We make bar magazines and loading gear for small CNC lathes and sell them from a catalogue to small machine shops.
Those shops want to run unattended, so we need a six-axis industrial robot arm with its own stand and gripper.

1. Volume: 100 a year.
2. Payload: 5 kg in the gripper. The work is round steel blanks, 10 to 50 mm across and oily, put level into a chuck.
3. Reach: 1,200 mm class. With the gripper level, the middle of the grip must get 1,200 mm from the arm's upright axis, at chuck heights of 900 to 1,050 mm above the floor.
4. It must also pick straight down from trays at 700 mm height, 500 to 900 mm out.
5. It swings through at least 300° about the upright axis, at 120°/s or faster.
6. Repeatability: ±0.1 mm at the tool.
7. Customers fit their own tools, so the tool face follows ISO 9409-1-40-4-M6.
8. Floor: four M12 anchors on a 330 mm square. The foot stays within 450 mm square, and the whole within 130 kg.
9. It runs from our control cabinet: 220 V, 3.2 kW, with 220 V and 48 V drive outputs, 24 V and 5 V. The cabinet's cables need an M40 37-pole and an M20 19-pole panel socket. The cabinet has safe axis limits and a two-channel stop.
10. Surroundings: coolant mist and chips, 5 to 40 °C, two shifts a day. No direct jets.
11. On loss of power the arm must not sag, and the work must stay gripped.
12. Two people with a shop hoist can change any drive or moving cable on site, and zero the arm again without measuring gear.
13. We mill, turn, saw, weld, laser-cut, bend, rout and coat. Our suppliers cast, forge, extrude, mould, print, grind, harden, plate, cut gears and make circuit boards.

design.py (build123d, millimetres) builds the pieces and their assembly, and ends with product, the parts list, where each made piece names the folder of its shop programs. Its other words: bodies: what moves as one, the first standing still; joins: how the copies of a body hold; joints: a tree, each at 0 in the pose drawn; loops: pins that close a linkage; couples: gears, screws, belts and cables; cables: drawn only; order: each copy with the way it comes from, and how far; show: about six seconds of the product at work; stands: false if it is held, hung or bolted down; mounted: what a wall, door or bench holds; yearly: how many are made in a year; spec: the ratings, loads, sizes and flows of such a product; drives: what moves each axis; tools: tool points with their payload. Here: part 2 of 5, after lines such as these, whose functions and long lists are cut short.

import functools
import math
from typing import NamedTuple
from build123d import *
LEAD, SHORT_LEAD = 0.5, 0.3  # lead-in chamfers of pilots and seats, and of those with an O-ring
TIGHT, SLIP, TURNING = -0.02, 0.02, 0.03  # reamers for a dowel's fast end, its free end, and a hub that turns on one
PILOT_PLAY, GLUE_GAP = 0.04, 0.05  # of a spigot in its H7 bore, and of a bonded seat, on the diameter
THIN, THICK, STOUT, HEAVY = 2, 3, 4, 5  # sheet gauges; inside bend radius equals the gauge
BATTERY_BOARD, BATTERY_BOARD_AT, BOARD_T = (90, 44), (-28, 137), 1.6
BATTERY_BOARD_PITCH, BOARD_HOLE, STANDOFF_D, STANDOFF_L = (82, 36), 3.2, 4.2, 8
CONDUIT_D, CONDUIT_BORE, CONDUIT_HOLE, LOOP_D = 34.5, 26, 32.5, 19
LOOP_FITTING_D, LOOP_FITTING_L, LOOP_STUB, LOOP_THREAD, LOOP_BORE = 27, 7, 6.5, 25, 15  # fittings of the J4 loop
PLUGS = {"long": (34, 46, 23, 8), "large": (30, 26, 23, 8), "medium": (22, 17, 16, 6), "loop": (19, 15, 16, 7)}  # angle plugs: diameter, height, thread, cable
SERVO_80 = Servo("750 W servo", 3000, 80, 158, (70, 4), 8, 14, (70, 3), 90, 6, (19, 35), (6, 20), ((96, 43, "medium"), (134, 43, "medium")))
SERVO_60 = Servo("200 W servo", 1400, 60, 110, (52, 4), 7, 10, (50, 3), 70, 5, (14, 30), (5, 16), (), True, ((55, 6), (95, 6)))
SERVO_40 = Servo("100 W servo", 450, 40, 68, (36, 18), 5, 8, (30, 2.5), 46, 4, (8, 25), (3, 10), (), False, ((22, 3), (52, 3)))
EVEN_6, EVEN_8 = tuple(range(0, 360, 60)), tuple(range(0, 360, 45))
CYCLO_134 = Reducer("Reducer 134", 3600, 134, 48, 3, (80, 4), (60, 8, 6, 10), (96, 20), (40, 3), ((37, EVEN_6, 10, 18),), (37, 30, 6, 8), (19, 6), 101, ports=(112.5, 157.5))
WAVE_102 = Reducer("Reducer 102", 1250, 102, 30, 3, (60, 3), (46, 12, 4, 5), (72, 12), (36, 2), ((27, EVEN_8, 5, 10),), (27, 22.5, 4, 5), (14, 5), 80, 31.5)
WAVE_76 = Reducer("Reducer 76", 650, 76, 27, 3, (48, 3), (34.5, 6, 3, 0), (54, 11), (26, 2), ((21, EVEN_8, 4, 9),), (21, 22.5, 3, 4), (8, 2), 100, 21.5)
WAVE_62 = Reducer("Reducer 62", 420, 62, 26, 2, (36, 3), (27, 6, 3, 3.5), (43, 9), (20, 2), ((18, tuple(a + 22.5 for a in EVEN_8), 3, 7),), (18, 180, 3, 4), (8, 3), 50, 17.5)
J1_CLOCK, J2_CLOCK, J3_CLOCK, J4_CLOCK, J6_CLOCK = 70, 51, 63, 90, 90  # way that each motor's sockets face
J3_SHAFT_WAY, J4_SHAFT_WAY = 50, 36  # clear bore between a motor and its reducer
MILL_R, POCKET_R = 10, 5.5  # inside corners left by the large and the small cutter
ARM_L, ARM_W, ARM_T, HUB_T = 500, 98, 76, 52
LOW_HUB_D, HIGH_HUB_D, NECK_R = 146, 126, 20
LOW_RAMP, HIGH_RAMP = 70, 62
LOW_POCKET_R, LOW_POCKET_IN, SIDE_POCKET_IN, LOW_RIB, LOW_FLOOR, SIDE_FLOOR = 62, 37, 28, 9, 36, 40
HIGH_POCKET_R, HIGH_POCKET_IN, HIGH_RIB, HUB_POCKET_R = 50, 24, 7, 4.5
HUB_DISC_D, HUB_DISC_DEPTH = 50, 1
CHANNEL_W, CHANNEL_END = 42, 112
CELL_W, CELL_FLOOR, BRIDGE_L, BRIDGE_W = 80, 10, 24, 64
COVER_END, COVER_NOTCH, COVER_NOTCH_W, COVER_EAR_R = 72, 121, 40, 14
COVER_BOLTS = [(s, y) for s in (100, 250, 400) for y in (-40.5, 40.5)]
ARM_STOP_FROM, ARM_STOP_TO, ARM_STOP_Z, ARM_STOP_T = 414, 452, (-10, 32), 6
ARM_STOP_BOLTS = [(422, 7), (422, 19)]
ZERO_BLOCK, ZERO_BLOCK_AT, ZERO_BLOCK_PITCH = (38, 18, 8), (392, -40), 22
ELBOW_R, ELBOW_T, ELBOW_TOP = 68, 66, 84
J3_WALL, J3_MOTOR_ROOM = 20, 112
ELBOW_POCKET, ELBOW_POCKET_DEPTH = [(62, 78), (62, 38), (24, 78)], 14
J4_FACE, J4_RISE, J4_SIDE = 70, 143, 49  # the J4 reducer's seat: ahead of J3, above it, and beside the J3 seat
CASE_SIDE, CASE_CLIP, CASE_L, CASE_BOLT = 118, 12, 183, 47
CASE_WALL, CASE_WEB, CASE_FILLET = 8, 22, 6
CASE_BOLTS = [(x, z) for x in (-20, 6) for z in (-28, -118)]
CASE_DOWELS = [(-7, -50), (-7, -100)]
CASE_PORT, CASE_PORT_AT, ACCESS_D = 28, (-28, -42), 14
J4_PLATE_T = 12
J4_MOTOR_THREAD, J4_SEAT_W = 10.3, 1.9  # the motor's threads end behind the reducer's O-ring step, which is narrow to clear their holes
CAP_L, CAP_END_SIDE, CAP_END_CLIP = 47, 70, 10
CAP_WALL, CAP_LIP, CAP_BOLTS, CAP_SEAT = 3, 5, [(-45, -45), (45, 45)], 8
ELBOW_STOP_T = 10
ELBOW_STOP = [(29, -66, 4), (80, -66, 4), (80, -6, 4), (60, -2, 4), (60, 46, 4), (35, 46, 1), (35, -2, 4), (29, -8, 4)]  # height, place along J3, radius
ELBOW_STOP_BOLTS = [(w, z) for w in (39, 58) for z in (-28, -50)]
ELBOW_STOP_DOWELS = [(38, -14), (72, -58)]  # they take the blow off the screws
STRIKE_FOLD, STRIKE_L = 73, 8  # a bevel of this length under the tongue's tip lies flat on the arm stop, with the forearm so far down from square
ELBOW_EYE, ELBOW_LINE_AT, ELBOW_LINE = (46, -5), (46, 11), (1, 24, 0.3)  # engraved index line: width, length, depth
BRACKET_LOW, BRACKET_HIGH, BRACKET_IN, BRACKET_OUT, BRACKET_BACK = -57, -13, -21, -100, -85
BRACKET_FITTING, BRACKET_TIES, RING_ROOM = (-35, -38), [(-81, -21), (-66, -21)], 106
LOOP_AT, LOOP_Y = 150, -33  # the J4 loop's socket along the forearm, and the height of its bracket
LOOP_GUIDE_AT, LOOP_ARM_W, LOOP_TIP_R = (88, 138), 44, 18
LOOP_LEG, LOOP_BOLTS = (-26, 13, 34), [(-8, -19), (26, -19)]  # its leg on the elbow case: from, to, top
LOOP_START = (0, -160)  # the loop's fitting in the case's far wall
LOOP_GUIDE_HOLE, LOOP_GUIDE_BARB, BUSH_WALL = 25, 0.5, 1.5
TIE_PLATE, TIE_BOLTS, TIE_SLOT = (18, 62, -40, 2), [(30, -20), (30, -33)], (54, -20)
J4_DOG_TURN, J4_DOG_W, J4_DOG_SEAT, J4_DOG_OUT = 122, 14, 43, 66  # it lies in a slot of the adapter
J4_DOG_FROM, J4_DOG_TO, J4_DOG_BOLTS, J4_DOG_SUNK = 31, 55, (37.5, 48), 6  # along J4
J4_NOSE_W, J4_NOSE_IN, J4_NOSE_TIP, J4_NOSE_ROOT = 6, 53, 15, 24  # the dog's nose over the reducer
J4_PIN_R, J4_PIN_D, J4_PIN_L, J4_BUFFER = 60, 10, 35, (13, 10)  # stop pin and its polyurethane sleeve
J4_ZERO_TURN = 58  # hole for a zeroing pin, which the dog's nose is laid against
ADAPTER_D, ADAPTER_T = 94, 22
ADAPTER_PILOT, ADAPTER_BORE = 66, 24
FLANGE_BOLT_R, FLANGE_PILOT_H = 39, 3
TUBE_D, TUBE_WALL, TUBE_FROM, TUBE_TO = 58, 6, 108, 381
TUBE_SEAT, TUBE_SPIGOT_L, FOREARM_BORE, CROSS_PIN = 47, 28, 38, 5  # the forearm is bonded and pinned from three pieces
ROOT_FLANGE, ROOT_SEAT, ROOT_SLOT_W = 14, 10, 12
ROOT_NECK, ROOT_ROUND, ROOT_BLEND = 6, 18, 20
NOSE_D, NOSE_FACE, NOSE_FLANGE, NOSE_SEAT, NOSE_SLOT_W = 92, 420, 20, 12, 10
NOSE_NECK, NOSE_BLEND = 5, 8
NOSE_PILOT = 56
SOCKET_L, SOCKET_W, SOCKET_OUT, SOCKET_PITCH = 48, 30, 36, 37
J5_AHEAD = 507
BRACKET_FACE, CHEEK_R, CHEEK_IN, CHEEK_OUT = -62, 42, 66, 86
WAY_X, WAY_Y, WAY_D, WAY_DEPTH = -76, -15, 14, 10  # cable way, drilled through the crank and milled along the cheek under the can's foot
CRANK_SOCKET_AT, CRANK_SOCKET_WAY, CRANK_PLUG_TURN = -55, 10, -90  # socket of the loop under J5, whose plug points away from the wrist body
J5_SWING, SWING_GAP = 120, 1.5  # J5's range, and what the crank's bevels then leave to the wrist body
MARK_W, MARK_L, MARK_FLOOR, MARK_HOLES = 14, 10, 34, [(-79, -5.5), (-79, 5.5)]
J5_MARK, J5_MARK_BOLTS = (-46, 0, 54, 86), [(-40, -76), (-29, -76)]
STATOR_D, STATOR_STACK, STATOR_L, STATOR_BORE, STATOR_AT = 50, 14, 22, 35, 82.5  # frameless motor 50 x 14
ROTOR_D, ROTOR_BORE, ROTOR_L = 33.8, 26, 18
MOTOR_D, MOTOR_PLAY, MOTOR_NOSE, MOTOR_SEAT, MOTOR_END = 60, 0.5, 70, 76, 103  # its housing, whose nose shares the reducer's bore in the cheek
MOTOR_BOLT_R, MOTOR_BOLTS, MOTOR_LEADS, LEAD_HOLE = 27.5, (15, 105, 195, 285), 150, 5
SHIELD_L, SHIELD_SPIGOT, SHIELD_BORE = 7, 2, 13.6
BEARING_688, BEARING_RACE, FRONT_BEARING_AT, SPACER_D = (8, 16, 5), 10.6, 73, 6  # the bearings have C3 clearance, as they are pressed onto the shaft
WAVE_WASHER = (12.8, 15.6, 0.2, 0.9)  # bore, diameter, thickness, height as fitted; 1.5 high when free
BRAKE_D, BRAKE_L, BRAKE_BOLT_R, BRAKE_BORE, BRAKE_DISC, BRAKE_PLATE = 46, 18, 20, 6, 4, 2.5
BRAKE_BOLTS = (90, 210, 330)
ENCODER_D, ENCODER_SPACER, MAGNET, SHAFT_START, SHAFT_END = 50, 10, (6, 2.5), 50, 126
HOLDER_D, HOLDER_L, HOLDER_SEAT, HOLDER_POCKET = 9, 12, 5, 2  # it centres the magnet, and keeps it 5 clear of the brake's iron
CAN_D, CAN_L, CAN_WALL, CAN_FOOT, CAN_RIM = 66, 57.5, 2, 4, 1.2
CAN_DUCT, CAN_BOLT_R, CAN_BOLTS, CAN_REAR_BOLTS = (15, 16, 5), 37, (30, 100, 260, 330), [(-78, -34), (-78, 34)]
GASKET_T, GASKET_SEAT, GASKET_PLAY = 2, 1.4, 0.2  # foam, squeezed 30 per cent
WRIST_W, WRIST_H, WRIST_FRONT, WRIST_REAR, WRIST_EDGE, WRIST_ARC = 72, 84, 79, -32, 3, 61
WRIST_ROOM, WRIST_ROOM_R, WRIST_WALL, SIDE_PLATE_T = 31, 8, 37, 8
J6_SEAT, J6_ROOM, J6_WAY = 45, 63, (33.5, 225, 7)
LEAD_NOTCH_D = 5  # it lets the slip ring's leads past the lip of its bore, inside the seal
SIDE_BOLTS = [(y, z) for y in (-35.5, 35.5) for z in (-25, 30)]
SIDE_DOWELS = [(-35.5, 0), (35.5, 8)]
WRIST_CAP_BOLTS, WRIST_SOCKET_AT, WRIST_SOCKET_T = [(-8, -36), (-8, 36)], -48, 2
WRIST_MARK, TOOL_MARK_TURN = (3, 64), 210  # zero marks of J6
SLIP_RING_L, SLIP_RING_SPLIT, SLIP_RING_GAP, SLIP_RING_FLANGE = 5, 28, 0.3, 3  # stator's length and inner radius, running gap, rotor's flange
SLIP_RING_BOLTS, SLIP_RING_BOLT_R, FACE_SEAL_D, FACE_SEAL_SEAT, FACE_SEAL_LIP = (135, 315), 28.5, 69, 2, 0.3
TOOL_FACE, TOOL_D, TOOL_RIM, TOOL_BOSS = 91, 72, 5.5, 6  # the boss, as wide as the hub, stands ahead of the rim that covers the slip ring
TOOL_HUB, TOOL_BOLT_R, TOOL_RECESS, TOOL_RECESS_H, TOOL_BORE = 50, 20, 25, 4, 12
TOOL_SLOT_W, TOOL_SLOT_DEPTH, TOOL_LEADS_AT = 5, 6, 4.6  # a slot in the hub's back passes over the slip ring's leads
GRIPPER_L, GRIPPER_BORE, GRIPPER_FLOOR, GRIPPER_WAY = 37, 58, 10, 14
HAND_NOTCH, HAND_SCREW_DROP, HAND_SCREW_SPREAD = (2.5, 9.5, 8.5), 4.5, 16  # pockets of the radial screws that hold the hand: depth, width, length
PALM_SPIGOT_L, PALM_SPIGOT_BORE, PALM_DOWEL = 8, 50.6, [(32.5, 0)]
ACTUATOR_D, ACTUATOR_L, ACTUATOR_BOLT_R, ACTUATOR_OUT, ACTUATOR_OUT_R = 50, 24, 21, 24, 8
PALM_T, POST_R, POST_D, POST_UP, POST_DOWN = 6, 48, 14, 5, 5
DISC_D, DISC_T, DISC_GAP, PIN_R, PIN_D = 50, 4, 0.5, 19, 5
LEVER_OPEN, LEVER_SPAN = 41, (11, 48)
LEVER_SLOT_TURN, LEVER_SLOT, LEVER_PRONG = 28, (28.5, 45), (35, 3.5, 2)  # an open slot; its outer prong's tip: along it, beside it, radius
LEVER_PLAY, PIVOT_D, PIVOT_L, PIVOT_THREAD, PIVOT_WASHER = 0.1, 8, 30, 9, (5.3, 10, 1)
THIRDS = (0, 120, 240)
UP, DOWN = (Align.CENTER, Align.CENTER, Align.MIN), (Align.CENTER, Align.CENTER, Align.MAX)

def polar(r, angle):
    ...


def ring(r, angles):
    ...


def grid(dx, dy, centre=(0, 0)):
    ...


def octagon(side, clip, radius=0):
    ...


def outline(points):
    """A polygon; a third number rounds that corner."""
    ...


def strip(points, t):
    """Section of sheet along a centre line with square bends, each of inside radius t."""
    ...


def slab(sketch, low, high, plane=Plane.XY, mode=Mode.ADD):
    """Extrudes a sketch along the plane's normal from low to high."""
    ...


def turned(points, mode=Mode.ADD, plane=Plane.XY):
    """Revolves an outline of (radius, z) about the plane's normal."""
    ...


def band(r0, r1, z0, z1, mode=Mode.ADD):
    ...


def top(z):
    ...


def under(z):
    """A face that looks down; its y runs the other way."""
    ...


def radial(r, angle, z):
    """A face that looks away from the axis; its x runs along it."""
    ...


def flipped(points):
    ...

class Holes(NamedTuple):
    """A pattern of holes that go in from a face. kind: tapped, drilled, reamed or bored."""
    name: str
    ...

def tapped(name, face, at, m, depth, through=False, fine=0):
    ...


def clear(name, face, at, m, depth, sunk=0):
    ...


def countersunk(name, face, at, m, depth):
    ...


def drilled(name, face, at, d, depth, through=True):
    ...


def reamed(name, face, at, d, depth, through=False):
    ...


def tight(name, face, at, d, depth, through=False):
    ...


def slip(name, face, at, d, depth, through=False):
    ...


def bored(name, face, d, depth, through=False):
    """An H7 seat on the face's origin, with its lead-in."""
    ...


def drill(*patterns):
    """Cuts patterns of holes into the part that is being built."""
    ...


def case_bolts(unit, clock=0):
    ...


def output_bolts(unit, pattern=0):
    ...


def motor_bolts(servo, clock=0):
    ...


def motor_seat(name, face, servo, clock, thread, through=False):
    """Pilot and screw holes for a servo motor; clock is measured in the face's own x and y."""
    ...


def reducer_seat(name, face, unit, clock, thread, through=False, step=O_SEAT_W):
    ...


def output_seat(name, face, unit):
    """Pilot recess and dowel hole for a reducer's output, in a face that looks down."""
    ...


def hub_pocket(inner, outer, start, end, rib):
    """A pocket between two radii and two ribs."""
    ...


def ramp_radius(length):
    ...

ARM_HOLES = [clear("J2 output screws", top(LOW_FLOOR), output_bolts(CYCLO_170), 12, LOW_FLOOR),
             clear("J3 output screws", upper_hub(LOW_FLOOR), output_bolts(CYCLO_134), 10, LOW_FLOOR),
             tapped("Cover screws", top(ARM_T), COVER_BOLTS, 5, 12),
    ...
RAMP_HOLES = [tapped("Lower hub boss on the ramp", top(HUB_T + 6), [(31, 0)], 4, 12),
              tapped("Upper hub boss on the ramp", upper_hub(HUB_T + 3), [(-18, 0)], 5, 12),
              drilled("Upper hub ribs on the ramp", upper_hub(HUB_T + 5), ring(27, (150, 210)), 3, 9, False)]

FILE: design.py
def make_upper_arm():
    with BuildPart() as arm:
        with BuildSketch() as plan:
            Circle(LOW_HUB_D / 2)
            with Locations((ARM_L, 0)):
                Circle(HIGH_HUB_D / 2)
            Rectangle(ARM_L, ARM_W, align=(Align.MIN, Align.CENTER))
            fillet([v for v in plan.vertices() if abs(abs(v.Y) - ARM_W / 2) < 0.01], NECK_R)
        extrude(amount=ARM_T)
        for x, length, way in ((0, LOW_RAMP, -1), (ARM_L, HIGH_RAMP, 1)):  # each hub's face sweeps up to the beam
            with BuildSketch(Plane.XZ):
                with Locations((x, HUB_T + ramp_radius(length))):
                    Circle(ramp_radius(length))
                add(outline([(x, HUB_T), (x + way * LOW_HUB_D, HUB_T), (x + way * LOW_HUB_D, ARM_T), (x, ARM_T)]))
            extrude(amount=LOW_HUB_D, both=True, mode=Mode.SUBTRACT)
        with BuildSketch(top(LOW_FLOOR)):  # screw pockets, and the conduit's channel from hub to hub
            for a in (-60, 120):
                add(hub_pocket(LOW_POCKET_IN, LOW_POCKET_R, a, a + 120, LOW_RIB))
            with Locations((ARM_L, 0)):
                for a in EVEN_6:
                    add(hub_pocket(HIGH_POCKET_IN, HIGH_POCKET_R, a - 30, a + 30, HIGH_RIB))
            start, end = LOW_POCKET_R - 10, ARM_L - HIGH_POCKET_R + 8
            add(outline([(start, -CHANNEL_W / 2), (end - 14, -CHANNEL_W / 2, 20), (end, -8), (end, 8), (end - 14, CHANNEL_W / 2, 20), (start, CHANNEL_W / 2)]))
            with Locations((ARM_L / 2, 0)):
                Rectangle(BRIDGE_L + 4 * MILL_R, BRIDGE_W)
        extrude(amount=ARM_T, mode=Mode.SUBTRACT)
        for a in (60, 240):
            slab(hub_pocket(SIDE_POCKET_IN, LOW_POCKET_R, a, a + 60, LOW_RIB), SIDE_FLOOR, ARM_T, mode=Mode.SUBTRACT)
        cell = (ARM_L - BRIDGE_L) / 2 - CHANNEL_END
        with BuildSketch(top(CELL_FLOOR)):
            with Locations((CHANNEL_END + cell / 2, 0), (ARM_L - CHANNEL_END - cell / 2, 0)):
                RectangleRounded(cell, CELL_W, MILL_R)
        extrude(amount=ARM_T, mode=Mode.SUBTRACT)
        band(0, HUB_DISC_D / 2, HUB_T - HUB_DISC_DEPTH, ARM_T, Mode.SUBTRACT)
        drill(*ARM_HOLES, *RAMP_HOLES)
    return arm.part


COVER_HOLES = clear("Arm screws", top(THICK), COVER_BOLTS, 5, THICK)


def make_arm_cover():
    half, notch = ARM_W / 2, COVER_NOTCH_W / 2
    end = [(COVER_END, -half, COVER_EAR_R), (COVER_END, -notch, COVER_EAR_R), (COVER_NOTCH, -notch, notch - 1), (COVER_NOTCH, notch, notch - 1),
           (COVER_END, notch, COVER_EAR_R), (COVER_END, half, COVER_EAR_R)]
    with BuildPart() as cover:
        slab(outline(end + [(ARM_L - x, -y, r) for x, y, r in end]), 0, THICK)
        drill(COVER_HOLES)
    return cover.part


ARM_STOP_HOLES = clear("Arm screws", top(ARM_STOP_T), ARM_STOP_BOLTS, 4, ARM_STOP_T)


def make_arm_stop():
    low, high = ARM_STOP_Z
    with BuildPart() as stop:
        slab(outline([(ARM_STOP_FROM, -2, 3), (ARM_STOP_FROM + 16, low, 3), (ARM_STOP_TO, low, 2), (ARM_STOP_TO, high, 2), (ARM_STOP_FROM, high, 5)]), 0, ARM_STOP_T)
        drill(ARM_STOP_HOLES)
    return stop.part


ZERO_BLOCK_HOLES = clear("Arm screws", top(ZERO_BLOCK[2]), [(s * ZERO_BLOCK_PITCH / 2, 0) for s in (1, -1)], 4, ZERO_BLOCK[2], 4.5)


def make_zero_block():
    with BuildPart() as block:
        Box(*ZERO_BLOCK, align=UP)
        drill(ZERO_BLOCK_HOLES)
    return block.part


# ================================================================ elbow
ELBOW_FRONT = Plane.YZ.offset(ELBOW_R)
ELBOW_ROOF = Plane((J4_FACE, ELBOW_TOP, -J4_SIDE), (0, 0, -1), (0, 1, 0))  # x and y as across and against the forearm
ELBOW_HOLES = [*reducer_seat("Reducer", top(0), CYCLO_134, J3_CLOCK, 14),
               *motor_seat("Motor", under(-J3_WALL), SERVO_80, -J3_CLOCK, 14),
               tapped("Case screws", ELBOW_ROOF, flipped(CASE_BOLTS), 8, 15),
               tight("Case dowels", ELBOW_ROOF, flipped(CASE_DOWELS), 6, 10),
               tapped("Stop screws", ELBOW_FRONT, ELBOW_STOP_BOLTS, 8, 12),
               tight("Stop dowels", ELBOW_FRONT, ELBOW_STOP_DOWELS, 8, 14.5)]


def make_elbow_plate():
    with BuildPart() as plate:
        with BuildSketch():
            Circle(ELBOW_R)
            Rectangle(2 * ELBOW_R, ELBOW_TOP, align=(Align.CENTER, Align.MIN))
        extrude(amount=-ELBOW_T)
        band(0, J3_MOTOR_ROOM / 2, -ELBOW_T, -J3_WALL, Mode.SUBTRACT)
        Hole(J3_SHAFT_WAY / 2)
        for way in (1, -1):
            slab(outline([(way * x, y, POCKET_R) for x, y in ELBOW_POCKET]), -ELBOW_POCKET_DEPTH, 0, mode=Mode.SUBTRACT)
        drill(*ELBOW_HOLES)
    return plate.part


ELBOW_STOP_HOLES = [clear("Elbow screws", top(ELBOW_STOP_T), ELBOW_STOP_BOLTS, 8, ELBOW_STOP_T), drilled("Eye", top(ELBOW_STOP_T), [ELBOW_EYE], 4, ELBOW_STOP_T),
                    slip("Elbow dowels", under(0), flipped(ELBOW_STOP_DOWELS), 8, 6)]
TONGUE_TIP = max(z for _, z, _ in ELBOW_STOP)
STRIKE_FACE = Pos(0, TONGUE_TIP, -ELBOW_R) * Rot(Y=STRIKE_FOLD) * Pos(Z=ARM_W / 2 + ARM_STOP_T)


def make_elbow_stop():
    with BuildPart() as stop:
        slab(outline(ELBOW_STOP), 0, ELBOW_STOP_T)
        with Locations((*ELBOW_LINE_AT, ELBOW_STOP_T)):
            Box(*ELBOW_LINE, align=DOWN, mode=Mode.SUBTRACT)
        with Locations(STRIKE_FACE):
            Box(2 * ELBOW_R, 2 * STRIKE_L, ARM_STOP_T, align=DOWN, mode=Mode.SUBTRACT)
        drill(*ELBOW_STOP_HOLES)
    return stop.part


def case_face(normal, distance):
    """A long face of the elbow case. On the floor and the roof x runs across; on the sides it runs up."""
    return Plane(Vector(normal) * distance, (1, 0, 0) if normal[1] else (0, 1, 0), normal)


CASE_FRONT, CASE_REAR = -J4_PLATE_T, -J4_PLATE_T - CASE_L
CASE_SECTION, CASE_ROOM = octagon(CASE_SIDE, CASE_CLIP), octagon(CASE_SIDE - 2 * CASE_WALL, CASE_WEB, CASE_FILLET)
CASE_CORNERS = grid(2 * CASE_BOLT, 2 * CASE_BOLT)
CASE_FLOOR = case_face((0, -1, 0), CASE_SIDE / 2)
CASE_HOLES = [tapped("J4 plate screws", top(CASE_FRONT), CASE_CORNERS, 10, 21),
              tight("J4 plate dowels", top(CASE_FRONT), [(-53, 33), (53, 33)], 4, 6),
              tapped("Cap screws", under(CASE_REAR), flipped(CAP_BOLTS), 4, 10),
              clear("Elbow screws", CASE_FLOOR, CASE_BOLTS, 8, CASE_WALL),
              slip("Elbow dowels", CASE_FLOOR, CASE_DOWELS, 6, CASE_WALL, True),
              tapped("Tie plate screws", CASE_FLOOR, TIE_BOLTS, 4, CASE_WALL + 4, True),
              drilled("Driver holes", case_face((0, 1, 0), CASE_SIDE / 2), flipped(CASE_BOLTS), ACCESS_D, CASE_WALL + 1),
              tapped("Loop bracket screws", case_face((1, 0, 0), CASE_SIDE / 2), LOOP_BOLTS, 6, CASE_WALL, True),
              tapped("Loop fitting", case_face((1, 0, 0), CASE_SIDE / 2), [LOOP_START], LOOP_THREAD, CASE_WALL, True, 1.5)]
PORT_HOLES = [drilled("Cable port in", case_face((-1, 0, 0), CASE_SIDE / 2), flipped([CASE_PORT_AT]), CASE_PORT, CASE_WEB + 2),
              drilled("Cable port out", case_face((1, 0, 0), CASE_SIDE / 2), [CASE_PORT_AT], CASE_PORT, CASE_WEB + 2)]


def make_elbow_case():
    with BuildPart() as case:
        slab(outline(CASE_SECTION), CASE_REAR, CASE_FRONT)
        slab(outline(CASE_ROOM), CASE_REAR, CASE_FRONT, mode=Mode.SUBTRACT)
        drill(*CASE_HOLES, *PORT_HOLES)
    return case.part


J4_PLATE_HOLES = [clear("Case screws", top(0), CASE_CORNERS, 10, J4_PLATE_T),
                  slip("Case dowels", top(0), CASE_HOLES[1].at, 4, J4_PLATE_T, True),
                  tight("Stop pin", top(0), [polar(J4_PIN_R, J4_DOG_TURN + 180)], J4_PIN_D, J4_PLATE_T, True),
                  slip("Zeroing pin", top(0), [polar(J4_PIN_R, J4_ZERO_TURN)], 6, 9),
                  *reducer_seat("Reducer", top(0), WAVE_102, J4_CLOCK, J4_PLATE_T, True, J4_SEAT_W),
                  *motor_seat("Motor", under(-J4_PLATE_T), SERVO_60, -J4_CLOCK, J4_MOTOR_THREAD)]


def make_j4_plate():
    with BuildPart() as plate:
        slab(outline(CASE_SECTION), -J4_PLATE_T, 0)
        Hole(J4_SHAFT_WAY / 2)
        drill(*J4_PLATE_HOLES)
    return plate.part


CAP_HOLES = clear("Case screws", top(CAP_L), flipped(CAP_BOLTS), 4, CAP_L, CAP_L - CAP_SEAT)


def make_elbow_cap():
    lip = CASE_SIDE - 2 * CASE_WALL - 0.8
    with BuildPart() as cap:
        loft([outline(CASE_SECTION), top(CAP_L) * outline(octagon(CAP_END_SIDE, CAP_END_CLIP))])
        slab(outline(octagon(lip, CASE_WEB)), -CAP_LIP, 0)
        mouth = outline(octagon(lip - 2 * CAP_WALL, CASE_WEB - 2))
        slab(mouth, -CAP_LIP, CAP_SEAT + 4, mode=Mode.SUBTRACT)
        loft([top(CAP_SEAT + 4) * mouth, top(CAP_L - CAP_WALL) * outline(octagon(CAP_END_SIDE - 4, CAP_END_CLIP))], mode=Mode.SUBTRACT)
        drill(CAP_HOLES)
    return cap.part


BRACKET_SIDE = Plane((BRACKET_OUT, *BRACKET_FITTING), (0, 1, 0), (-1, 0, 0))
BRACKET_HOLES = [clear("Case screw", top(STOUT), [(-CASE_BOLT, -CASE_BOLT)], 10, STOUT), drilled("Cable ties", top(STOUT), BRACKET_TIES, 5, STOUT),
                 drilled("Fitting", BRACKET_SIDE, [(0, 0)], CONDUIT_HOLE, STOUT)]
BRACKET_SECTION = [(BRACKET_IN, STOUT / 2), (BRACKET_OUT + STOUT / 2, STOUT / 2), (BRACKET_OUT + STOUT / 2, BRACKET_BACK)]


def make_elbow_bracket():
    with BuildPart() as bracket:
        slab(strip(BRACKET_SECTION, STOUT), -BRACKET_HIGH, -BRACKET_LOW, Plane.XZ)
        Hole(RING_ROOM / 2)
        drill(*BRACKET_HOLES)
    return bracket.part


LOOP_TOP, LOOP_ARM_IN = Plane((0, LOOP_Y, 0), (1, 0, 0), (0, 1, 0)), CASE_SIDE / 2 + 2 * HEAVY
LOOP_HOLES = [clear("Case screws", case_face((1, 0, 0), CASE_SIDE / 2 + HEAVY), LOOP_BOLTS, 6, HEAVY),
              drilled("Guide", LOOP_TOP, flipped([LOOP_GUIDE_AT]), LOOP_GUIDE_HOLE, HEAVY)]
LOOP_SECTION = [((CASE_SIDE + HEAVY) / 2, LOOP_LEG[2]), ((CASE_SIDE + HEAVY) / 2, LOOP_Y - HEAVY / 2), (LOOP_ARM_IN + LOOP_ARM_W, LOOP_Y - HEAVY / 2)]


def make_loop_bracket():
    (start, root, _), (x, z), r = LOOP_LEG, LOOP_GUIDE_AT, LOOP_TIP_R
    with BuildPart() as bracket:
        slab(strip(LOOP_SECTION, HEAVY), start, root)
        slab(outline([(LOOP_ARM_IN, root), (LOOP_ARM_IN + LOOP_ARM_W, root), (x + r, z + r, r - 2), (LOOP_ARM_IN, z + r, r - 2)]), -LOOP_Y, HEAVY - LOOP_Y, Plane.XZ)
        drill(*LOOP_HOLES)
    return bracket.part


TIE_HOLES = clear("Case screws", top(THICK), TIE_BOLTS, 4, THICK)


def make_tie_plate():
    x0, x1, y0, y1 = TIE_PLATE
    with BuildPart() as plate:
        with BuildSketch():
            add(outline([(x0, y0, 2), (x1, y0, 6), (x1, y1, 6), (x0, y1, 2)]))
            with Locations(TIE_SLOT):
                SlotOverall(20, 4, rotation=90, mode=Mode.SUBTRACT)
        extrude(amount=THICK)
        drill(TIE_HOLES)
    return plate.part


# ================================================================ forearm
ADAPTER_AT = WAVE_102.length + WAVE_102.proud
ROOT_AT = ADAPTER_AT + ADAPTER_T
FLANGE_BOLTS, FLANGE_DOWEL = ring(FLANGE_BOLT_R, EVEN_8), [polar(FLANGE_BOLT_R, 67.5)]
ADAPTER_OUTLINE = [(ADAPTER_BORE / 2, WAVE_102.boss[1] + 0.5), (WAVE_102.boss[0] / 2, WAVE_102.boss[1] + 0.5), (WAVE_102.boss[0] / 2, LEAD), (WAVE_102.boss[0] / 2 + LEAD, 0),
                   (ADAPTER_D / 2 - LEAD, 0), (ADAPTER_D / 2, LEAD), (ADAPTER_D / 2, ADAPTER_T - LEAD), (ADAPTER_D / 2 - LEAD, ADAPTER_T),
                   (ADAPTER_PILOT / 2 + LEAD, ADAPTER_T), (ADAPTER_PILOT / 2, ADAPTER_T - LEAD), (ADAPTER_PILOT / 2, ADAPTER_T - FLANGE_PILOT_H - 0.5), (ADAPTER_BORE / 2, ADAPTER_T - FLANGE_PILOT_H - 0.5)]
DOG_FLAT = radial(J4_DOG_SEAT, J4_DOG_TURN, -ADAPTER_AT)
ADAPTER_HOLES = [clear("Output screws", top(ADAPTER_T - FLANGE_PILOT_H - 0.5), output_bolts(WAVE_102), 5, ADAPTER_T - FLANGE_PILOT_H - 0.5, 6.5),
                 tapped("Forearm screws", top(ADAPTER_T), FLANGE_BOLTS, 6, 12),
                 tight("Forearm dowel", top(ADAPTER_T), FLANGE_DOWEL, 4, 5),
                 output_seat("Output", under(0), WAVE_102)[1],
                 tapped("Stop dog screws", DOG_FLAT, [(z, 0) for z in J4_DOG_BOLTS], 5, 9)]


def make_j4_adapter():
    with BuildPart() as adapter:
        turned(ADAPTER_OUTLINE)
        with Locations(DOG_FLAT):  # slot for the stop dog
            Box(4 * ROOT_AT, J4_DOG_W + PILOT_PLAY, 5, align=UP, mode=Mode.SUBTRACT)
        drill(*ADAPTER_HOLES)
    return adapter.part


J4_DOG_H = J4_DOG_OUT - J4_DOG_SEAT
J4_DOG_HOLES = clear("Adapter screws", top(J4_DOG_H), [(z, 0) for z in J4_DOG_BOLTS], 5, J4_DOG_H, J4_DOG_SUNK)


def make_j4_stop_dog():
    half = [(J4_NOSE_TIP, J4_NOSE_W / 2, 1), (J4_NOSE_ROOT, J4_NOSE_W / 2, 4.5), (J4_DOG_FROM, J4_DOG_W / 2, 2), (J4_DOG_TO, J4_DOG_W / 2, 1)]
    with BuildPart() as dog:
        slab(outline(half + [(x, -y, r) for x, y, r in reversed(half)]), 0, J4_DOG_H)
        with Locations((J4_DOG_FROM, 0)):  # the nose clears the reducer
            Box(J4_DOG_FROM, J4_DOG_W, J4_NOSE_IN - J4_DOG_SEAT, align=(Align.MAX, Align.CENTER, Align.MIN), mode=Mode.SUBTRACT)
        drill(J4_DOG_HOLES)
    return dog.part


ROOT_L = TUBE_FROM - ROOT_AT
ROOT_SPIGOT, TUBE_SPIGOT = (ADAPTER_PILOT - PILOT_PLAY) / 2, (TUBE_SEAT - GLUE_GAP) / 2
ROOT_OUTLINE = [(FOREARM_BORE / 2, -FLANGE_PILOT_H), (ROOT_SPIGOT - LEAD, -FLANGE_PILOT_H), (ROOT_SPIGOT, LEAD - FLANGE_PILOT_H), (ROOT_SPIGOT, 0),
                (ADAPTER_D / 2 - LEAD, 0), (ADAPTER_D / 2, LEAD), (ADAPTER_D / 2, ROOT_FLANGE, ROOT_ROUND), (TUBE_D / 2, ROOT_L - ROOT_NECK, ROOT_BLEND), (TUBE_D / 2, ROOT_L), (TUBE_SPIGOT, ROOT_L),
                (TUBE_SPIGOT, ROOT_L + TUBE_SPIGOT_L - 1), (TUBE_SPIGOT - 1, ROOT_L + TUBE_SPIGOT_L), (FOREARM_BORE / 2, ROOT_L + TUBE_SPIGOT_L)]


def cross_pin_seat(z):
    return tight("Cross pin", radial(TUBE_SEAT / 2, 0, z), [(0, 0)], CROSS_PIN, (TUBE_SEAT - FOREARM_BORE) / 2 + 0.5, True)


ROOT_HOLES = [clear("Adapter screws", top(ROOT_SEAT), FLANGE_BOLTS, 6, ROOT_SEAT), slip("Adapter dowel", under(0), flipped(FLANGE_DOWEL), 4, 5.5), cross_pin_seat(ROOT_L + TUBE_SPIGOT_L / 2)]


def screw_pockets(width):
    """Open pockets for the heads of a flange's screws."""
    with BuildSketch(mode=Mode.PRIVATE) as pockets:
        with PolarLocations(FLANGE_BOLT_R + width, len(EVEN_8)):
            SlotCenterToCenter(2 * width, width)
    return pockets.sketch


def make_forearm_root():
    with BuildPart() as root:
        turned(ROOT_OUTLINE)
        slab(screw_pockets(ROOT_SLOT_W), ROOT_SEAT, ROOT_L, mode=Mode.SUBTRACT)
        drill(*ROOT_HOLES)
    return root.part


TUBE_UNDER = Plane((0, -TUBE_D / 2, LOOP_AT - TUBE_FROM), (0, 0, 1), (0, -1, 0))
SOCKET_BOLTS = [(s * SOCKET_PITCH / 2, 0) for s in (1, -1)]
TUBE_L = TUBE_TO - TUBE_FROM
TUBE_SEATS = [bored("Root's seat", under(0), TUBE_SEAT, TUBE_SPIGOT_L + 0.5), bored("Nose's seat", top(TUBE_L), TUBE_SEAT, TUBE_SPIGOT_L + 0.5)]
TUBE_HOLES = [drilled("Conduit", TUBE_UNDER, [(0, 0)], LOOP_D, 2 * TUBE_WALL), tapped("Socket screws", TUBE_UNDER, SOCKET_BOLTS, 4, TUBE_WALL + 1, True),
              drilled("Cross pins", radial(TUBE_D / 2, 0, 0), [(TUBE_SPIGOT_L / 2, 0), (TUBE_L - TUBE_SPIGOT_L / 2, 0)], CROSS_PIN + 0.1, TUBE_WALL + 1)]


def make_forearm_tube():
    with BuildPart() as tube:
        band(TUBE_D / 2 - TUBE_WALL, TUBE_D / 2, 0, TUBE_L)
        drill(*TUBE_SEATS, *TUBE_HOLES)
    return tube.part


NOSE_L = NOSE_FACE - TUBE_TO
NOSE_SPIGOT = (NOSE_PILOT - PILOT_PLAY) / 2
NOSE_OUTLINE = [(FOREARM_BORE / 2, -TUBE_SPIGOT_L), (TUBE_SPIGOT - 1, -TUBE_SPIGOT_L), (TUBE_SPIGOT, 1 - TUBE_SPIGOT_L), (TUBE_SPIGOT, 0), (TUBE_D / 2, 0), (TUBE_D / 2, NOSE_NECK, NOSE_BLEND),
                (NOSE_D / 2, NOSE_L - NOSE_FLANGE, NOSE_BLEND), (NOSE_D / 2, NOSE_L - LEAD), (NOSE_D / 2 - LEAD, NOSE_L), (NOSE_SPIGOT, NOSE_L), (NOSE_SPIGOT, NOSE_L + FLANGE_PILOT_H - LEAD),
                (NOSE_SPIGOT - LEAD, NOSE_L + FLANGE_PILOT_H), (FOREARM_BORE / 2 + 2, NOSE_L + FLANGE_PILOT_H), (FOREARM_BORE / 2, NOSE_L + FLANGE_PILOT_H - 2)]
NOSE_HOLES = [clear("Wrist screws", top(NOSE_L), FLANGE_BOLTS, 5, NOSE_SEAT), tight("Wrist dowel", top(NOSE_L), FLANGE_DOWEL, 4, 5), cross_pin_seat(-TUBE_SPIGOT_L / 2)]


def make_forearm_nose():
    with BuildPart() as nose:
        turned(NOSE_OUTLINE)
        slab(screw_pockets(NOSE_SLOT_W), 0, NOSE_L - NOSE_SEAT, mode=Mode.SUBTRACT)
        drill(*NOSE_HOLES)
    return nose.part


SOCKET_FACE = top(SOCKET_OUT - TUBE_D / 2)
SOCKET_HOLES = [clear("Tube screws", SOCKET_FACE, SOCKET_BOLTS, 4, 9), tapped("Loop fitting", SOCKET_FACE, [(0, 0)], LOOP_THREAD, 11, True, 1.5)]


def make_loop_socket():
    with BuildPart() as socket:
        with Locations(SOCKET_FACE):
            Box(SOCKET_L, SOCKET_W, SOCKET_OUT - TUBE_D / 2 + 5, align=DOWN)
        with Locations((0, 0, -TUBE_D / 2)):  # saddle on the tube
            Cylinder(TUBE_D / 2, SOCKET_L, rotation=(0, 90, 0), mode=Mode.SUBTRACT)
        drill(*SOCKET_HOLES)
    return socket.part


# ================================================================ wrist
BRACKET_REAR = NOSE_FACE - J5_AHEAD
BRACKET_SEAT = Plane((BRACKET_REAR, 0, 0), (0, 0, 1), (-1, 0, 0))
CHEEK_ROOF = Plane((0, CHEEK_R, 0), (1, 0, 0), (0, 1, 0))
CHEEK_FACE = under(-CHEEK_OUT)

CRANK_FLOOR = Plane((WAY_X, -CHEEK_R, CRANK_SOCKET_AT), (1, 0, 0), (0, -1, 0))
CAN_BOLT_PLACES = [*ring(CAN_BOLT_R, CAN_BOLTS), *CAN_REAR_BOLTS]
WRIST_BRACKET_HOLES = [bored("Forearm pilot", BRACKET_SEAT, NOSE_PILOT, BRACKET_FACE - BRACKET_REAR, True),
                       tapped("Forearm screws", BRACKET_SEAT, FLANGE_BOLTS, 5, BRACKET_FACE - BRACKET_REAR, True),
                       slip("Forearm dowel", BRACKET_SEAT, [(-x, y) for x, y in FLANGE_DOWEL], 4, 5.5),
                       bored("Motor's room", CHEEK_FACE, MOTOR_D + MOTOR_PLAY, CHEEK_OUT - MOTOR_SEAT),
                       bored("Reducer and motor pilot", under(-MOTOR_SEAT), WAVE_76.spigot[0], MOTOR_SEAT - CHEEK_IN, True),
                       clear("Reducer screws", CHEEK_FACE, case_bolts(WAVE_76), 3, CHEEK_OUT - CHEEK_IN, 6),
                       tapped("Motor screws", under(-MOTOR_SEAT), ring(MOTOR_BOLT_R, MOTOR_BOLTS), 3, MOTOR_SEAT - CHEEK_IN, True),
                       tapped("Zero plate screws", CHEEK_ROOF, flipped(J5_MARK_BOLTS), 3, 7),
                       drilled("Zero mark", top(NOSE_D / 2), MARK_HOLES, 3, 3, False),
                       tapped("Can screws", CHEEK_FACE, CAN_BOLT_PLACES, 3, 7),
                       drilled("Cable way", under(-MOTOR_SEAT), [(WAY_X, -WAY_Y)], WAY_D, MOTOR_SEAT + WAY_Y, False),
                       tapped("Socket", CRANK_FLOOR, [(0, 0)], PLUGS["loop"][2], 9, fine=1),
                       drilled("Socket's way", CRANK_FLOOR, [(0, 0)], CRANK_SOCKET_WAY, CHEEK_R + WAY_Y, False)]
BEVEL_FLOOR = -WRIST_W / 2 - 1


def cheek_plan(inset=0):
    with BuildSketch(mode=Mode.PRIVATE) as plan:
        Circle(CHEEK_R - inset)
        Rectangle(-BRACKET_REAR - inset, 2 * (CHEEK_R - inset), align=(Align.MAX, Align.CENTER))
    return plan.sketch


def make_wrist_bracket():
    with BuildPart() as bracket:
        with BuildSketch(BRACKET_SEAT) as crank:  # forearm flange and crank
            Circle(NOSE_D / 2)
            Rectangle(CHEEK_OUT, 2 * CHEEK_R, align=(Align.MAX, Align.CENTER))
            fillet([v for v in crank.vertices() if -NOSE_D / 2 < v.X < 0], MILL_R)
        extrude(amount=BRACKET_REAR - BRACKET_FACE)
        slab(cheek_plan(), -CHEEK_OUT, -CHEEK_IN)
        fillet([e for e in bracket.edges().filter_by(Axis.Y) if (e.center() - Vector(BRACKET_FACE, 0, -CHEEK_IN)).length < 1], MILL_R)
        with BuildSketch(top(BEVEL_FLOOR)):  # bevels where the wrist body swings past
            with Locations(Rot(Z=J5_SWING), Rot(Z=-J5_SWING)):
                Rectangle(2 * NOSE_D, WRIST_H + 2 * SWING_GAP, align=(Align.MIN, Align.CENTER))
        extrude(amount=NOSE_D, mode=Mode.SUBTRACT)
        with BuildSketch(top(-CHEEK_OUT)):  # cable way along the cheek to the motor
            with Locations((WAY_X / 2, WAY_Y)):
                SlotCenterToCenter(-WAY_X, WAY_D + 1)
        extrude(amount=WAY_DEPTH, mode=Mode.SUBTRACT)
        slab(outline([(BRACKET_FACE - MARK_L, -MARK_W / 2, 3.5), (BRACKET_FACE + 1, -MARK_W / 2), (BRACKET_FACE + 1, MARK_W / 2), (BRACKET_FACE - MARK_L, MARK_W / 2, 3.5)]),
             MARK_FLOOR, NOSE_D, mode=Mode.SUBTRACT)  # seat of the zeroing gauge
        drill(*WRIST_BRACKET_HOLES)
    return bracket.part


J5_MARK_HOLES = clear("Cheek screws", top(THICK), flipped(J5_MARK_BOLTS), 3, THICK)


def make_j5_zero_plate():
    x0, x1, y0, y1 = J5_MARK
    with BuildPart() as plate:
        slab(outline([(x0, CHEEK_IN, 2), (x0 / 2, CHEEK_IN, 4), (x1 - 12, y0, 2), (x1, y0, 2), (x1, y1, 2), (x0, y1, 2)]), 0, THICK)
        drill(J5_MARK_HOLES)
    return plate.part


MOTOR_NOSE_R, STATOR_SEAT, MOTOR_FLOOR = (WAVE_76.spigot[0] - PILOT_PLAY / 2) / 2, (STATOR_D + GLUE_GAP) / 2, FRONT_BEARING_AT + BEARING_688[2]
WASHER_AT, SLIDING_SEAT, BONDED_SEAT = FRONT_BEARING_AT - WAVE_WASHER[3], (BEARING_688[1] + SLIP / 2) / 2, (BEARING_688[1] + SLIP) / 2
HOUSING_OUTLINE = [(MOTOR_NOSE_R - LEAD, MOTOR_NOSE), (MOTOR_NOSE_R, MOTOR_NOSE + LEAD), (MOTOR_NOSE_R, MOTOR_SEAT), (MOTOR_D / 2 - LEAD, MOTOR_SEAT), (MOTOR_D / 2, MOTOR_SEAT + LEAD), (MOTOR_D / 2, MOTOR_END),
                   (STATOR_SEAT + SHORT_LEAD, MOTOR_END), (STATOR_SEAT, MOTOR_END - SHORT_LEAD), (STATOR_SEAT, STATOR_AT), (STATOR_D / 2 - 1, STATOR_AT), (STATOR_D / 2 - 1, MOTOR_FLOOR),
                   (SLIDING_SEAT + SHORT_LEAD, MOTOR_FLOOR), (SLIDING_SEAT, MOTOR_FLOOR - SHORT_LEAD), (SLIDING_SEAT, WASHER_AT), (WAVE_WASHER[0] / 2, WASHER_AT), (WAVE_WASHER[0] / 2, MOTOR_NOSE)]
HOUSING_HOLES = [clear("Cheek screws", top(MOTOR_END), ring(MOTOR_BOLT_R, MOTOR_BOLTS), 3, MOTOR_END - MOTOR_SEAT),
                 drilled("Leads", radial(MOTOR_D / 2, MOTOR_LEADS, CHEEK_OUT - WAY_DEPTH / 2), [(0, 0)], LEAD_HOLE, 7)]


def make_j5_motor_housing():
    with BuildPart() as housing:
        turned(HOUSING_OUTLINE)
        drill(*HOUSING_HOLES)
    return housing.part


SHIELD_PILOT = STATOR_SEAT - PILOT_PLAY / 4
SHIELD_OUTLINE = [(SHIELD_PILOT - SHORT_LEAD, 0), (SHIELD_PILOT, SHORT_LEAD), (SHIELD_PILOT, SHIELD_SPIGOT), (MOTOR_D / 2, SHIELD_SPIGOT), (MOTOR_D / 2, SHIELD_L - SHORT_LEAD), (MOTOR_D / 2 - SHORT_LEAD, SHIELD_L),
                  (SHIELD_BORE / 2, SHIELD_L), (SHIELD_BORE / 2, BEARING_688[2]), (BONDED_SEAT, BEARING_688[2]), (BONDED_SEAT, LEAD), (BONDED_SEAT + LEAD, 0)]
SHIELD_HOLES = [clear("Cheek screws", top(SHIELD_L), ring(MOTOR_BOLT_R, MOTOR_BOLTS), 3, SHIELD_L - SHIELD_SPIGOT),
                tapped("Brake screws", top(SHIELD_L), ring(BRAKE_BOLT_R, BRAKE_BOLTS), 3, SHIELD_L, True)]


def make_j5_end_shield():
    with BuildPart() as shield:
        turned(SHIELD_OUTLINE)
        drill(*SHIELD_HOLES)
    return shield.part


ROTOR_AT, BEARING_AT = STATOR_AT - (ROTOR_L - STATOR_STACK) / 2, MOTOR_END - SHIELD_SPIGOT
BRAKE_AT, SHAFT_COLLAR = BEARING_AT + SHIELD_L, MOTOR_FLOOR + 0.5
JOURNAL, DRIVE_END, BRAKE_END, ROTOR_SEAT = (BEARING_688[0] + 0.004) / 2, (WAVE_76.bore[0] - SLIP) / 2, (BRAKE_BORE - SLIP) / 2, (ROTOR_BORE - 0.03) / 2
SHAFT_OUTLINE = [(0, SHAFT_START), (DRIVE_END - LEAD, SHAFT_START), (DRIVE_END, SHAFT_START + LEAD), (DRIVE_END, FRONT_BEARING_AT - 1), (JOURNAL, FRONT_BEARING_AT - LEAD), (JOURNAL, MOTOR_FLOOR),
                 (5, MOTOR_FLOOR), (5, SHAFT_COLLAR), (ROTOR_BORE / 2 + 1.5, SHAFT_COLLAR), (ROTOR_BORE / 2 + 1.5, ROTOR_AT), (ROTOR_SEAT, ROTOR_AT), (ROTOR_SEAT, ROTOR_AT + ROTOR_L - LEAD),
                 (ROTOR_SEAT - LEAD, ROTOR_AT + ROTOR_L), (5, ROTOR_AT + ROTOR_L), (5, BEARING_AT), (JOURNAL, BEARING_AT), (JOURNAL, BEARING_AT + BEARING_688[2]),
                 (JOURNAL - LEAD, BEARING_AT + BEARING_688[2] + LEAD), (BRAKE_END, BEARING_AT + BEARING_688[2] + LEAD), (BRAKE_END, SHAFT_END - SHORT_LEAD), (BRAKE_END - SHORT_LEAD, SHAFT_END), (0, SHAFT_END)]
SHAFT_KEYS = [(2, 10, 1.2, 4, SHAFT_START + 7), (2, 8, 1.2, 3, BRAKE_AT + 4.5)]  # DIN 6885: width, length, depth, shaft radius, middle


def key_seat(depth, r, z):
    return Plane((r - depth, 0, z), (0, 0, 1), (1, 0, 0))


def make_j5_shaft():
    with BuildPart() as shaft:
        turned(SHAFT_OUTLINE)
        for width, length, *seat in SHAFT_KEYS:
            with BuildSketch(key_seat(*seat)):
                SlotOverall(length, width)
            extrude(amount=width, mode=Mode.SUBTRACT)
    return shaft.part


HOLDER_HOLES = [drilled("Shaft's seat", under(0), [(0, 0)], BRAKE_BORE + GLUE_GAP, HOLDER_SEAT, False), drilled("Magnet's pocket", top(HOLDER_L), [(0, 0)], MAGNET[0] + GLUE_GAP, HOLDER_POCKET, False)]


def make_magnet_holder():
    with BuildPart() as holder:
        Cylinder(HOLDER_D / 2, HOLDER_L, align=UP)
        chamfer(holder.edges().filter_by(GeomType.CIRCLE), SHORT_LEAD)
        drill(*HOLDER_HOLES)
    return holder.part


CAN_HOLES = clear("Cheek screws", top(CAN_FOOT), CAN_BOLT_PLACES, 3, CAN_FOOT)


def can_section(inset=0):
    """Round, with a duct behind for the leads of brake and encoder."""
    with BuildSketch(mode=Mode.PRIVATE) as section:
        Circle(CAN_D / 2 - inset)
        with PolarLocations(MOTOR_D / 2, 1, MOTOR_LEADS):
            RectangleRounded(CAN_DUCT[0] - 2 * inset, CAN_DUCT[1] - 2 * inset, CAN_DUCT[2] - inset)
    return section.sketch


def make_j5_can():
    with BuildPart() as can:
        slab(can_section(), 0, CAN_L)
        chamfer(can.edges().group_by(Axis.Z)[-1], 1)
        slab(cheek_plan(), 0, CAN_FOOT)  # the foot roofs the cable way
        slab(can_section(CAN_WALL), 0, CAN_L - CAN_WALL, mode=Mode.SUBTRACT)
        slab(cheek_plan(CAN_RIM), 0, GASKET_SEAT, mode=Mode.SUBTRACT)
        drill(CAN_HOLES)
    return can.part


def make_j5_gasket():
    with BuildPart() as gasket:
        slab(cheek_plan(CAN_RIM + GASKET_PLAY), 0, GASKET_T)
        slab(can_section(CAN_WALL), 0, GASKET_T, mode=Mode.SUBTRACT)
        drill(CAN_HOLES)
    return gasket.part


def make_encoder_board():
    with BuildPart() as board:
        with BuildSketch():
            Circle(ENCODER_D / 2)
            with Locations(*flipped(ring(BRAKE_BOLT_R, BRAKE_BOLTS))):
                Circle(BOARD_HOLE / 2, mode=Mode.SUBTRACT)
        extrude(amount=BOARD_T)
    return board.part


def wrist_section():
    a, b, c = WRIST_W / 2, WRIST_H / 2, WRIST_EDGE
    return outline([(a, c - b), (a, b - c), (a - c, b), (c - a, b), (-a, b - c), (-a, c - b), (c - a, -b), (a - c, -b)])


SIDE_SEAT = Plane.YZ.offset(WRIST_W / 2 - SIDE_PLATE_T)
SEAL_AT, SLIP_RING_AT = WRIST_FRONT - FACE_SEAL_SEAT, J6_SEAT + WAVE_62.length
J6_WAY_END, LEAD_NOTCH_AT = SLIP_RING_AT + SLIP_RING_L / 2, polar(J6_ROOM / 2, J6_WAY[1])
WRIST_HOLES = [bored("Reducer and slip ring room", top(SEAL_AT), J6_ROOM, SEAL_AT - J6_SEAT),
               bored("Reducer pilot", top(J6_SEAT), WAVE_62.spigot[0], WAVE_62.spigot[1] + 0.5),
               Holes("Motor pilot", top(J6_SEAT - WAVE_62.spigot[1] - 0.5), [(0, 0)], "bored", SERVO_40.pilot[0], J6_SEAT - WRIST_WALL - WAVE_62.spigot[1] - 0.5, True),
               drilled("Slip ring lead", under(WRIST_WALL), flipped([polar(*J6_WAY[:2])]), J6_WAY[2], J6_WAY_END - WRIST_WALL, False),
               tapped("Reducer screws", top(J6_SEAT), case_bolts(WAVE_62, J6_CLOCK), 3, J6_SEAT - WRIST_WALL, True),
               tapped("Motor screws", top(J6_SEAT), motor_bolts(SERVO_40, J6_CLOCK), 4, J6_SEAT - WRIST_WALL, True),
               tapped("Cap screws", under(WRIST_REAR), WRIST_CAP_BOLTS, 4, 10),
               tapped("Side plate screws", SIDE_SEAT, SIDE_BOLTS, 4, 10),
               tight("Side plate dowels", SIDE_SEAT, SIDE_DOWELS, 4, 5),
               drilled("Zero mark", Plane((-WRIST_W / 2, 0, 0), (0, 1, 0), (-1, 0, 0)), [(-WRIST_MARK[0], -WRIST_MARK[1])], 3, 2, False),
               Holes("Seal's seat", top(WRIST_FRONT), [(0, 0)], "bored", FACE_SEAL_D, FACE_SEAL_SEAT, False, (FACE_SEAL_D + 2 * SHORT_LEAD,)),
               tapped("Set screw", radial(WRIST_H / 2, 270, SLIP_RING_AT + SLIP_RING_L / 2), [(0, 0)], 4, (WRIST_H - J6_ROOM) / 2 + 0.5, True)]


def make_wrist_body():
    with BuildPart() as body:
        slab(wrist_section(), WRIST_REAR, WRIST_FRONT)
        slab(outline([(-WRIST_ROOM, -WRIST_ROOM, WRIST_ROOM_R), (WRIST_W, -WRIST_ROOM), (WRIST_W, WRIST_ROOM), (-WRIST_ROOM, WRIST_ROOM, WRIST_ROOM_R)]), WRIST_REAR, WRIST_WALL, mode=Mode.SUBTRACT)
        slab(outline([(-WRIST_H, WRIST_REAR), (WRIST_H, WRIST_REAR), (WRIST_H, WRIST_WALL), (-WRIST_H, WRIST_WALL)]), 0, SIDE_PLATE_T, SIDE_SEAT, Mode.SUBTRACT)
        drill(*WRIST_HOLES)
        with Locations((*LEAD_NOTCH_AT, J6_WAY_END)):
            Cylinder(LEAD_NOTCH_D / 2, SEAL_AT - J6_WAY_END, align=UP, mode=Mode.SUBTRACT)
        with Locations((*polar(*J6_WAY[:2]), J6_WAY_END)):  # the drill's point
            Cone(J6_WAY[2] / 2, 0, 0.3 * J6_WAY[2], align=UP, mode=Mode.SUBTRACT)
    return body.part


SIDE_PLATE_HOLES = [clear("Output screws", top(SIDE_PLATE_T), output_bolts(WAVE_76), 4, SIDE_PLATE_T, 4),
                    slip("Body dowels", top(SIDE_PLATE_T), [(z, y) for y, z in SIDE_DOWELS], 4, 5.5),
                    clear("Body screws", under(0), [(z, -y) for y, z in SIDE_BOLTS], 4, SIDE_PLATE_T),
                    *output_seat("Output", under(0), WAVE_76)]


def make_wrist_side_plate():
    b, c = WRIST_H / 2, WRIST_EDGE
    with BuildPart() as plate:
        slab(outline([(c - b, 0), (b - c, 0), (b, c), (b, SIDE_PLATE_T), (-b, SIDE_PLATE_T), (-b, c)]), WRIST_REAR, WRIST_WALL - 0.2, Plane.YZ)
        drill(*SIDE_PLATE_HOLES)
    return plate.part


WRIST_SOCKET_FACE = Plane((WRIST_W / 2, 0, WRIST_SOCKET_AT), (0, -1, 0), (1, 0, 0))  # toward the cheek
WRIST_CAP_HOLES = clear("Body screws", under(-WRIST_ARC), WRIST_CAP_BOLTS, 4, WRIST_ARC + WRIST_REAR, WRIST_ARC + WRIST_REAR - CAP_SEAT)


def make_wrist_cap():
    with BuildPart() as cap:
        slab(wrist_section(), -WRIST_ARC, WRIST_REAR)
        Cylinder(WRIST_ARC, WRIST_W, rotation=(0, 90, 0), mode=Mode.INTERSECT)
        with BuildSketch(Plane.YZ):
            Circle(WRIST_ARC - CAP_WALL)
            Rectangle(2 * WRIST_ROOM - 2, 2 * WRIST_ARC, mode=Mode.INTERSECT)
        extrude(amount=WRIST_W / 2 - CAP_WALL, both=True, mode=Mode.SUBTRACT)
        drill(WRIST_CAP_HOLES, drilled("Loop socket", WRIST_SOCKET_FACE, [(0, 0)], PLUGS["loop"][2] + 0.5, CAP_WALL))
    return cap.part


# ================================================================ tool flange and gripper
TOOL_AT = J6_SEAT + WAVE_62.length + WAVE_62.proud
TOOL_T = TOOL_FACE - TOOL_AT
RIM_TOP = TOOL_T - TOOL_BOSS
TOOL_BOLTS = ring(TOOL_BOLT_R, (45, 135, 225, 315))
TOOL_OUTLINE = [(TOOL_BORE / 2, WAVE_62.boss[1] + 0.5), (WAVE_62.boss[0] / 2, WAVE_62.boss[1] + 0.5), (WAVE_62.boss[0] / 2, LEAD), (WAVE_62.boss[0] / 2 + LEAD, 0),
                (TOOL_HUB / 2 - LEAD, 0), (TOOL_HUB / 2, LEAD), (TOOL_HUB / 2, RIM_TOP - TOOL_RIM), (TOOL_D / 2, RIM_TOP - TOOL_RIM), (TOOL_D / 2, RIM_TOP - LEAD), (TOOL_D / 2 - LEAD, RIM_TOP),
                (TOOL_HUB / 2, RIM_TOP), (TOOL_HUB / 2, TOOL_T - LEAD), (TOOL_HUB / 2 - LEAD, TOOL_T),
                (TOOL_RECESS / 2 + LEAD, TOOL_T), (TOOL_RECESS / 2, TOOL_T - LEAD), (TOOL_RECESS / 2, TOOL_T - TOOL_RECESS_H), (TOOL_BORE / 2, TOOL_T - TOOL_RECESS_H)]
TOOL_HOLES = [clear("Output screws", top(TOOL_T), output_bolts(WAVE_62), 3, TOOL_T, 7),
              tapped("Tool screws", top(TOOL_T), TOOL_BOLTS, 6, 12),
              tight("Tool dowel", top(TOOL_T), [(TOOL_BOLT_R, 0)], 6, 6),
              clear("Slip ring screws", top(RIM_TOP), ring(SLIP_RING_BOLT_R, SLIP_RING_BOLTS), 3, TOOL_RIM, 3.2),
              output_seat("Output", under(0), WAVE_62)[1],
              drilled("Zero mark", radial(TOOL_D / 2, TOOL_MARK_TURN, RIM_TOP - TOOL_RIM / 2), [(0, 0)], 2, 1.5, False)]


def make_tool_flange():
    with BuildPart() as flange:
        turned(TOOL_OUTLINE)
        Box(TOOL_SLOT_W, TOOL_HUB, TOOL_SLOT_DEPTH, align=(Align.CENTER, Align.MIN, Align.MIN), mode=Mode.SUBTRACT)
        drill(*TOOL_HOLES)
    return flange.part


GRIPPER_SPIGOT = (TOOL_RECESS - PILOT_PLAY) / 2
GRIPPER_OUTLINE = [(GRIPPER_WAY / 2, -3), (GRIPPER_SPIGOT - LEAD, -3), (GRIPPER_SPIGOT, LEAD - 3), (GRIPPER_SPIGOT, 0), (TOOL_D / 2 - LEAD, 0), (TOOL_D / 2, LEAD), (TOOL_D / 2, GRIPPER_L),
                   (GRIPPER_BORE / 2 + LEAD, GRIPPER_L), (GRIPPER_BORE / 2, GRIPPER_L - LEAD), (GRIPPER_BORE / 2, GRIPPER_FLOOR), (GRIPPER_WAY / 2, GRIPPER_FLOOR)]
HAND_SCREWS, HAND_SEAT = [a + 60 + s * HAND_SCREW_SPREAD for a in THIRDS for s in (-1, 1)], TOOL_D / 2 - HAND_NOTCH[0]
GRIPPER_HOLES = [clear("Tool screws", top(GRIPPER_FLOOR), TOOL_BOLTS, 6, GRIPPER_FLOOR, 6),
                 tight("Palm dowel", top(GRIPPER_L), PALM_DOWEL, 3, 4),
                 slip("Tool dowel", under(0), [(TOOL_BOLT_R, 0)], 6, 6.5)]
HAND_HOLES = [clear("Palm screw", radial(HAND_SEAT, a, GRIPPER_L - HAND_SCREW_DROP), [(0, 0)], 3, HAND_SEAT - GRIPPER_BORE / 2 + 0.5) for a in HAND_SCREWS]


def make_gripper_body():
    depth, width, length = HAND_NOTCH
    with BuildPart() as body:
        turned(GRIPPER_OUTLINE)
        with BuildSketch(top(GRIPPER_L)):
            with Locations(*[Rot(Z=a) * Pos(X=TOOL_D / 2) for a in HAND_SCREWS]):
                RectangleRounded(2 * depth, width, 1.7)
        extrude(amount=-length, mode=Mode.SUBTRACT)
        drill(*GRIPPER_HOLES, *HAND_HOLES)
    return body.part


POSTS = ring(POST_R, THIRDS)
ACTUATOR_BOLTS, PALM_SPIGOT = ring(ACTUATOR_BOLT_R, THIRDS), (GRIPPER_BORE - PILOT_PLAY) / 2
PALM_HOLES = [slip("Body dowel", under(0), PALM_DOWEL, 3, PALM_T, True), clear("Actuator screws", top(PALM_T), ACTUATOR_BOLTS, 3, PALM_T, 3.2),
              tight("Pivots", under(-POST_DOWN), POSTS, PIVOT_D, POST_DOWN + PALM_T + POST_UP, True),
              bored("Actuator pilot", under(0), ACTUATOR_OUT + 4, PALM_T, True)]
PALM_THREADS = [tapped("Body screw", radial(GRIPPER_BORE / 2, a, -HAND_SCREW_DROP), [(0, 0)], 3, (GRIPPER_BORE - PALM_SPIGOT_BORE) / 2 + 0.2, True) for a in HAND_SCREWS]


def make_gripper_palm():
    with BuildPart() as palm:
        with BuildSketch() as plan:
            Circle(TOOL_D / 2)
            with PolarLocations(POST_R - POST_D, 3):
                SlotCenterToCenter(2 * POST_D, POST_D)
            fillet([v for v in plan.vertices() if abs(math.hypot(v.X, v.Y) - TOOL_D / 2) < 0.01], POCKET_R)
        extrude(amount=PALM_T)
        with Locations(*[(x, y, -POST_DOWN) for x, y in POSTS]):
            Cylinder(POST_D / 2, POST_DOWN + PALM_T + POST_UP, align=UP)
        turned([(PALM_SPIGOT_BORE / 2, 0), (PALM_SPIGOT, 0), (PALM_SPIGOT, LEAD - PALM_SPIGOT_L), (PALM_SPIGOT - LEAD, -PALM_SPIGOT_L), (PALM_SPIGOT_BORE / 2, -PALM_SPIGOT_L)])
        drill(*PALM_HOLES, *PALM_THREADS)
    return palm.part


def disc_turn(lever):
    """Where a drive pin stands when its lever lies at that angle to the line from pivot to tool axis."""
    slant = lever - LEVER_SLOT_TURN
    return math.degrees(math.asin(POST_R * math.sin(math.radians(slant)) / PIN_R)) - slant


PIN_TURN = disc_turn(LEVER_OPEN)
DISC_BOLTS = ring(ACTUATOR_OUT_R, [a + 60 for a in THIRDS])
DISC_HOLES = [countersunk("Actuator screws", top(DISC_T), DISC_BOLTS, 3, DISC_T), tight("Drive pins", top(DISC_T), ring(PIN_R, THIRDS), PIN_D, DISC_T, True),
              reamed("Actuator pilot", top(DISC_T), [(0, 0)], 6, DISC_T, True)]
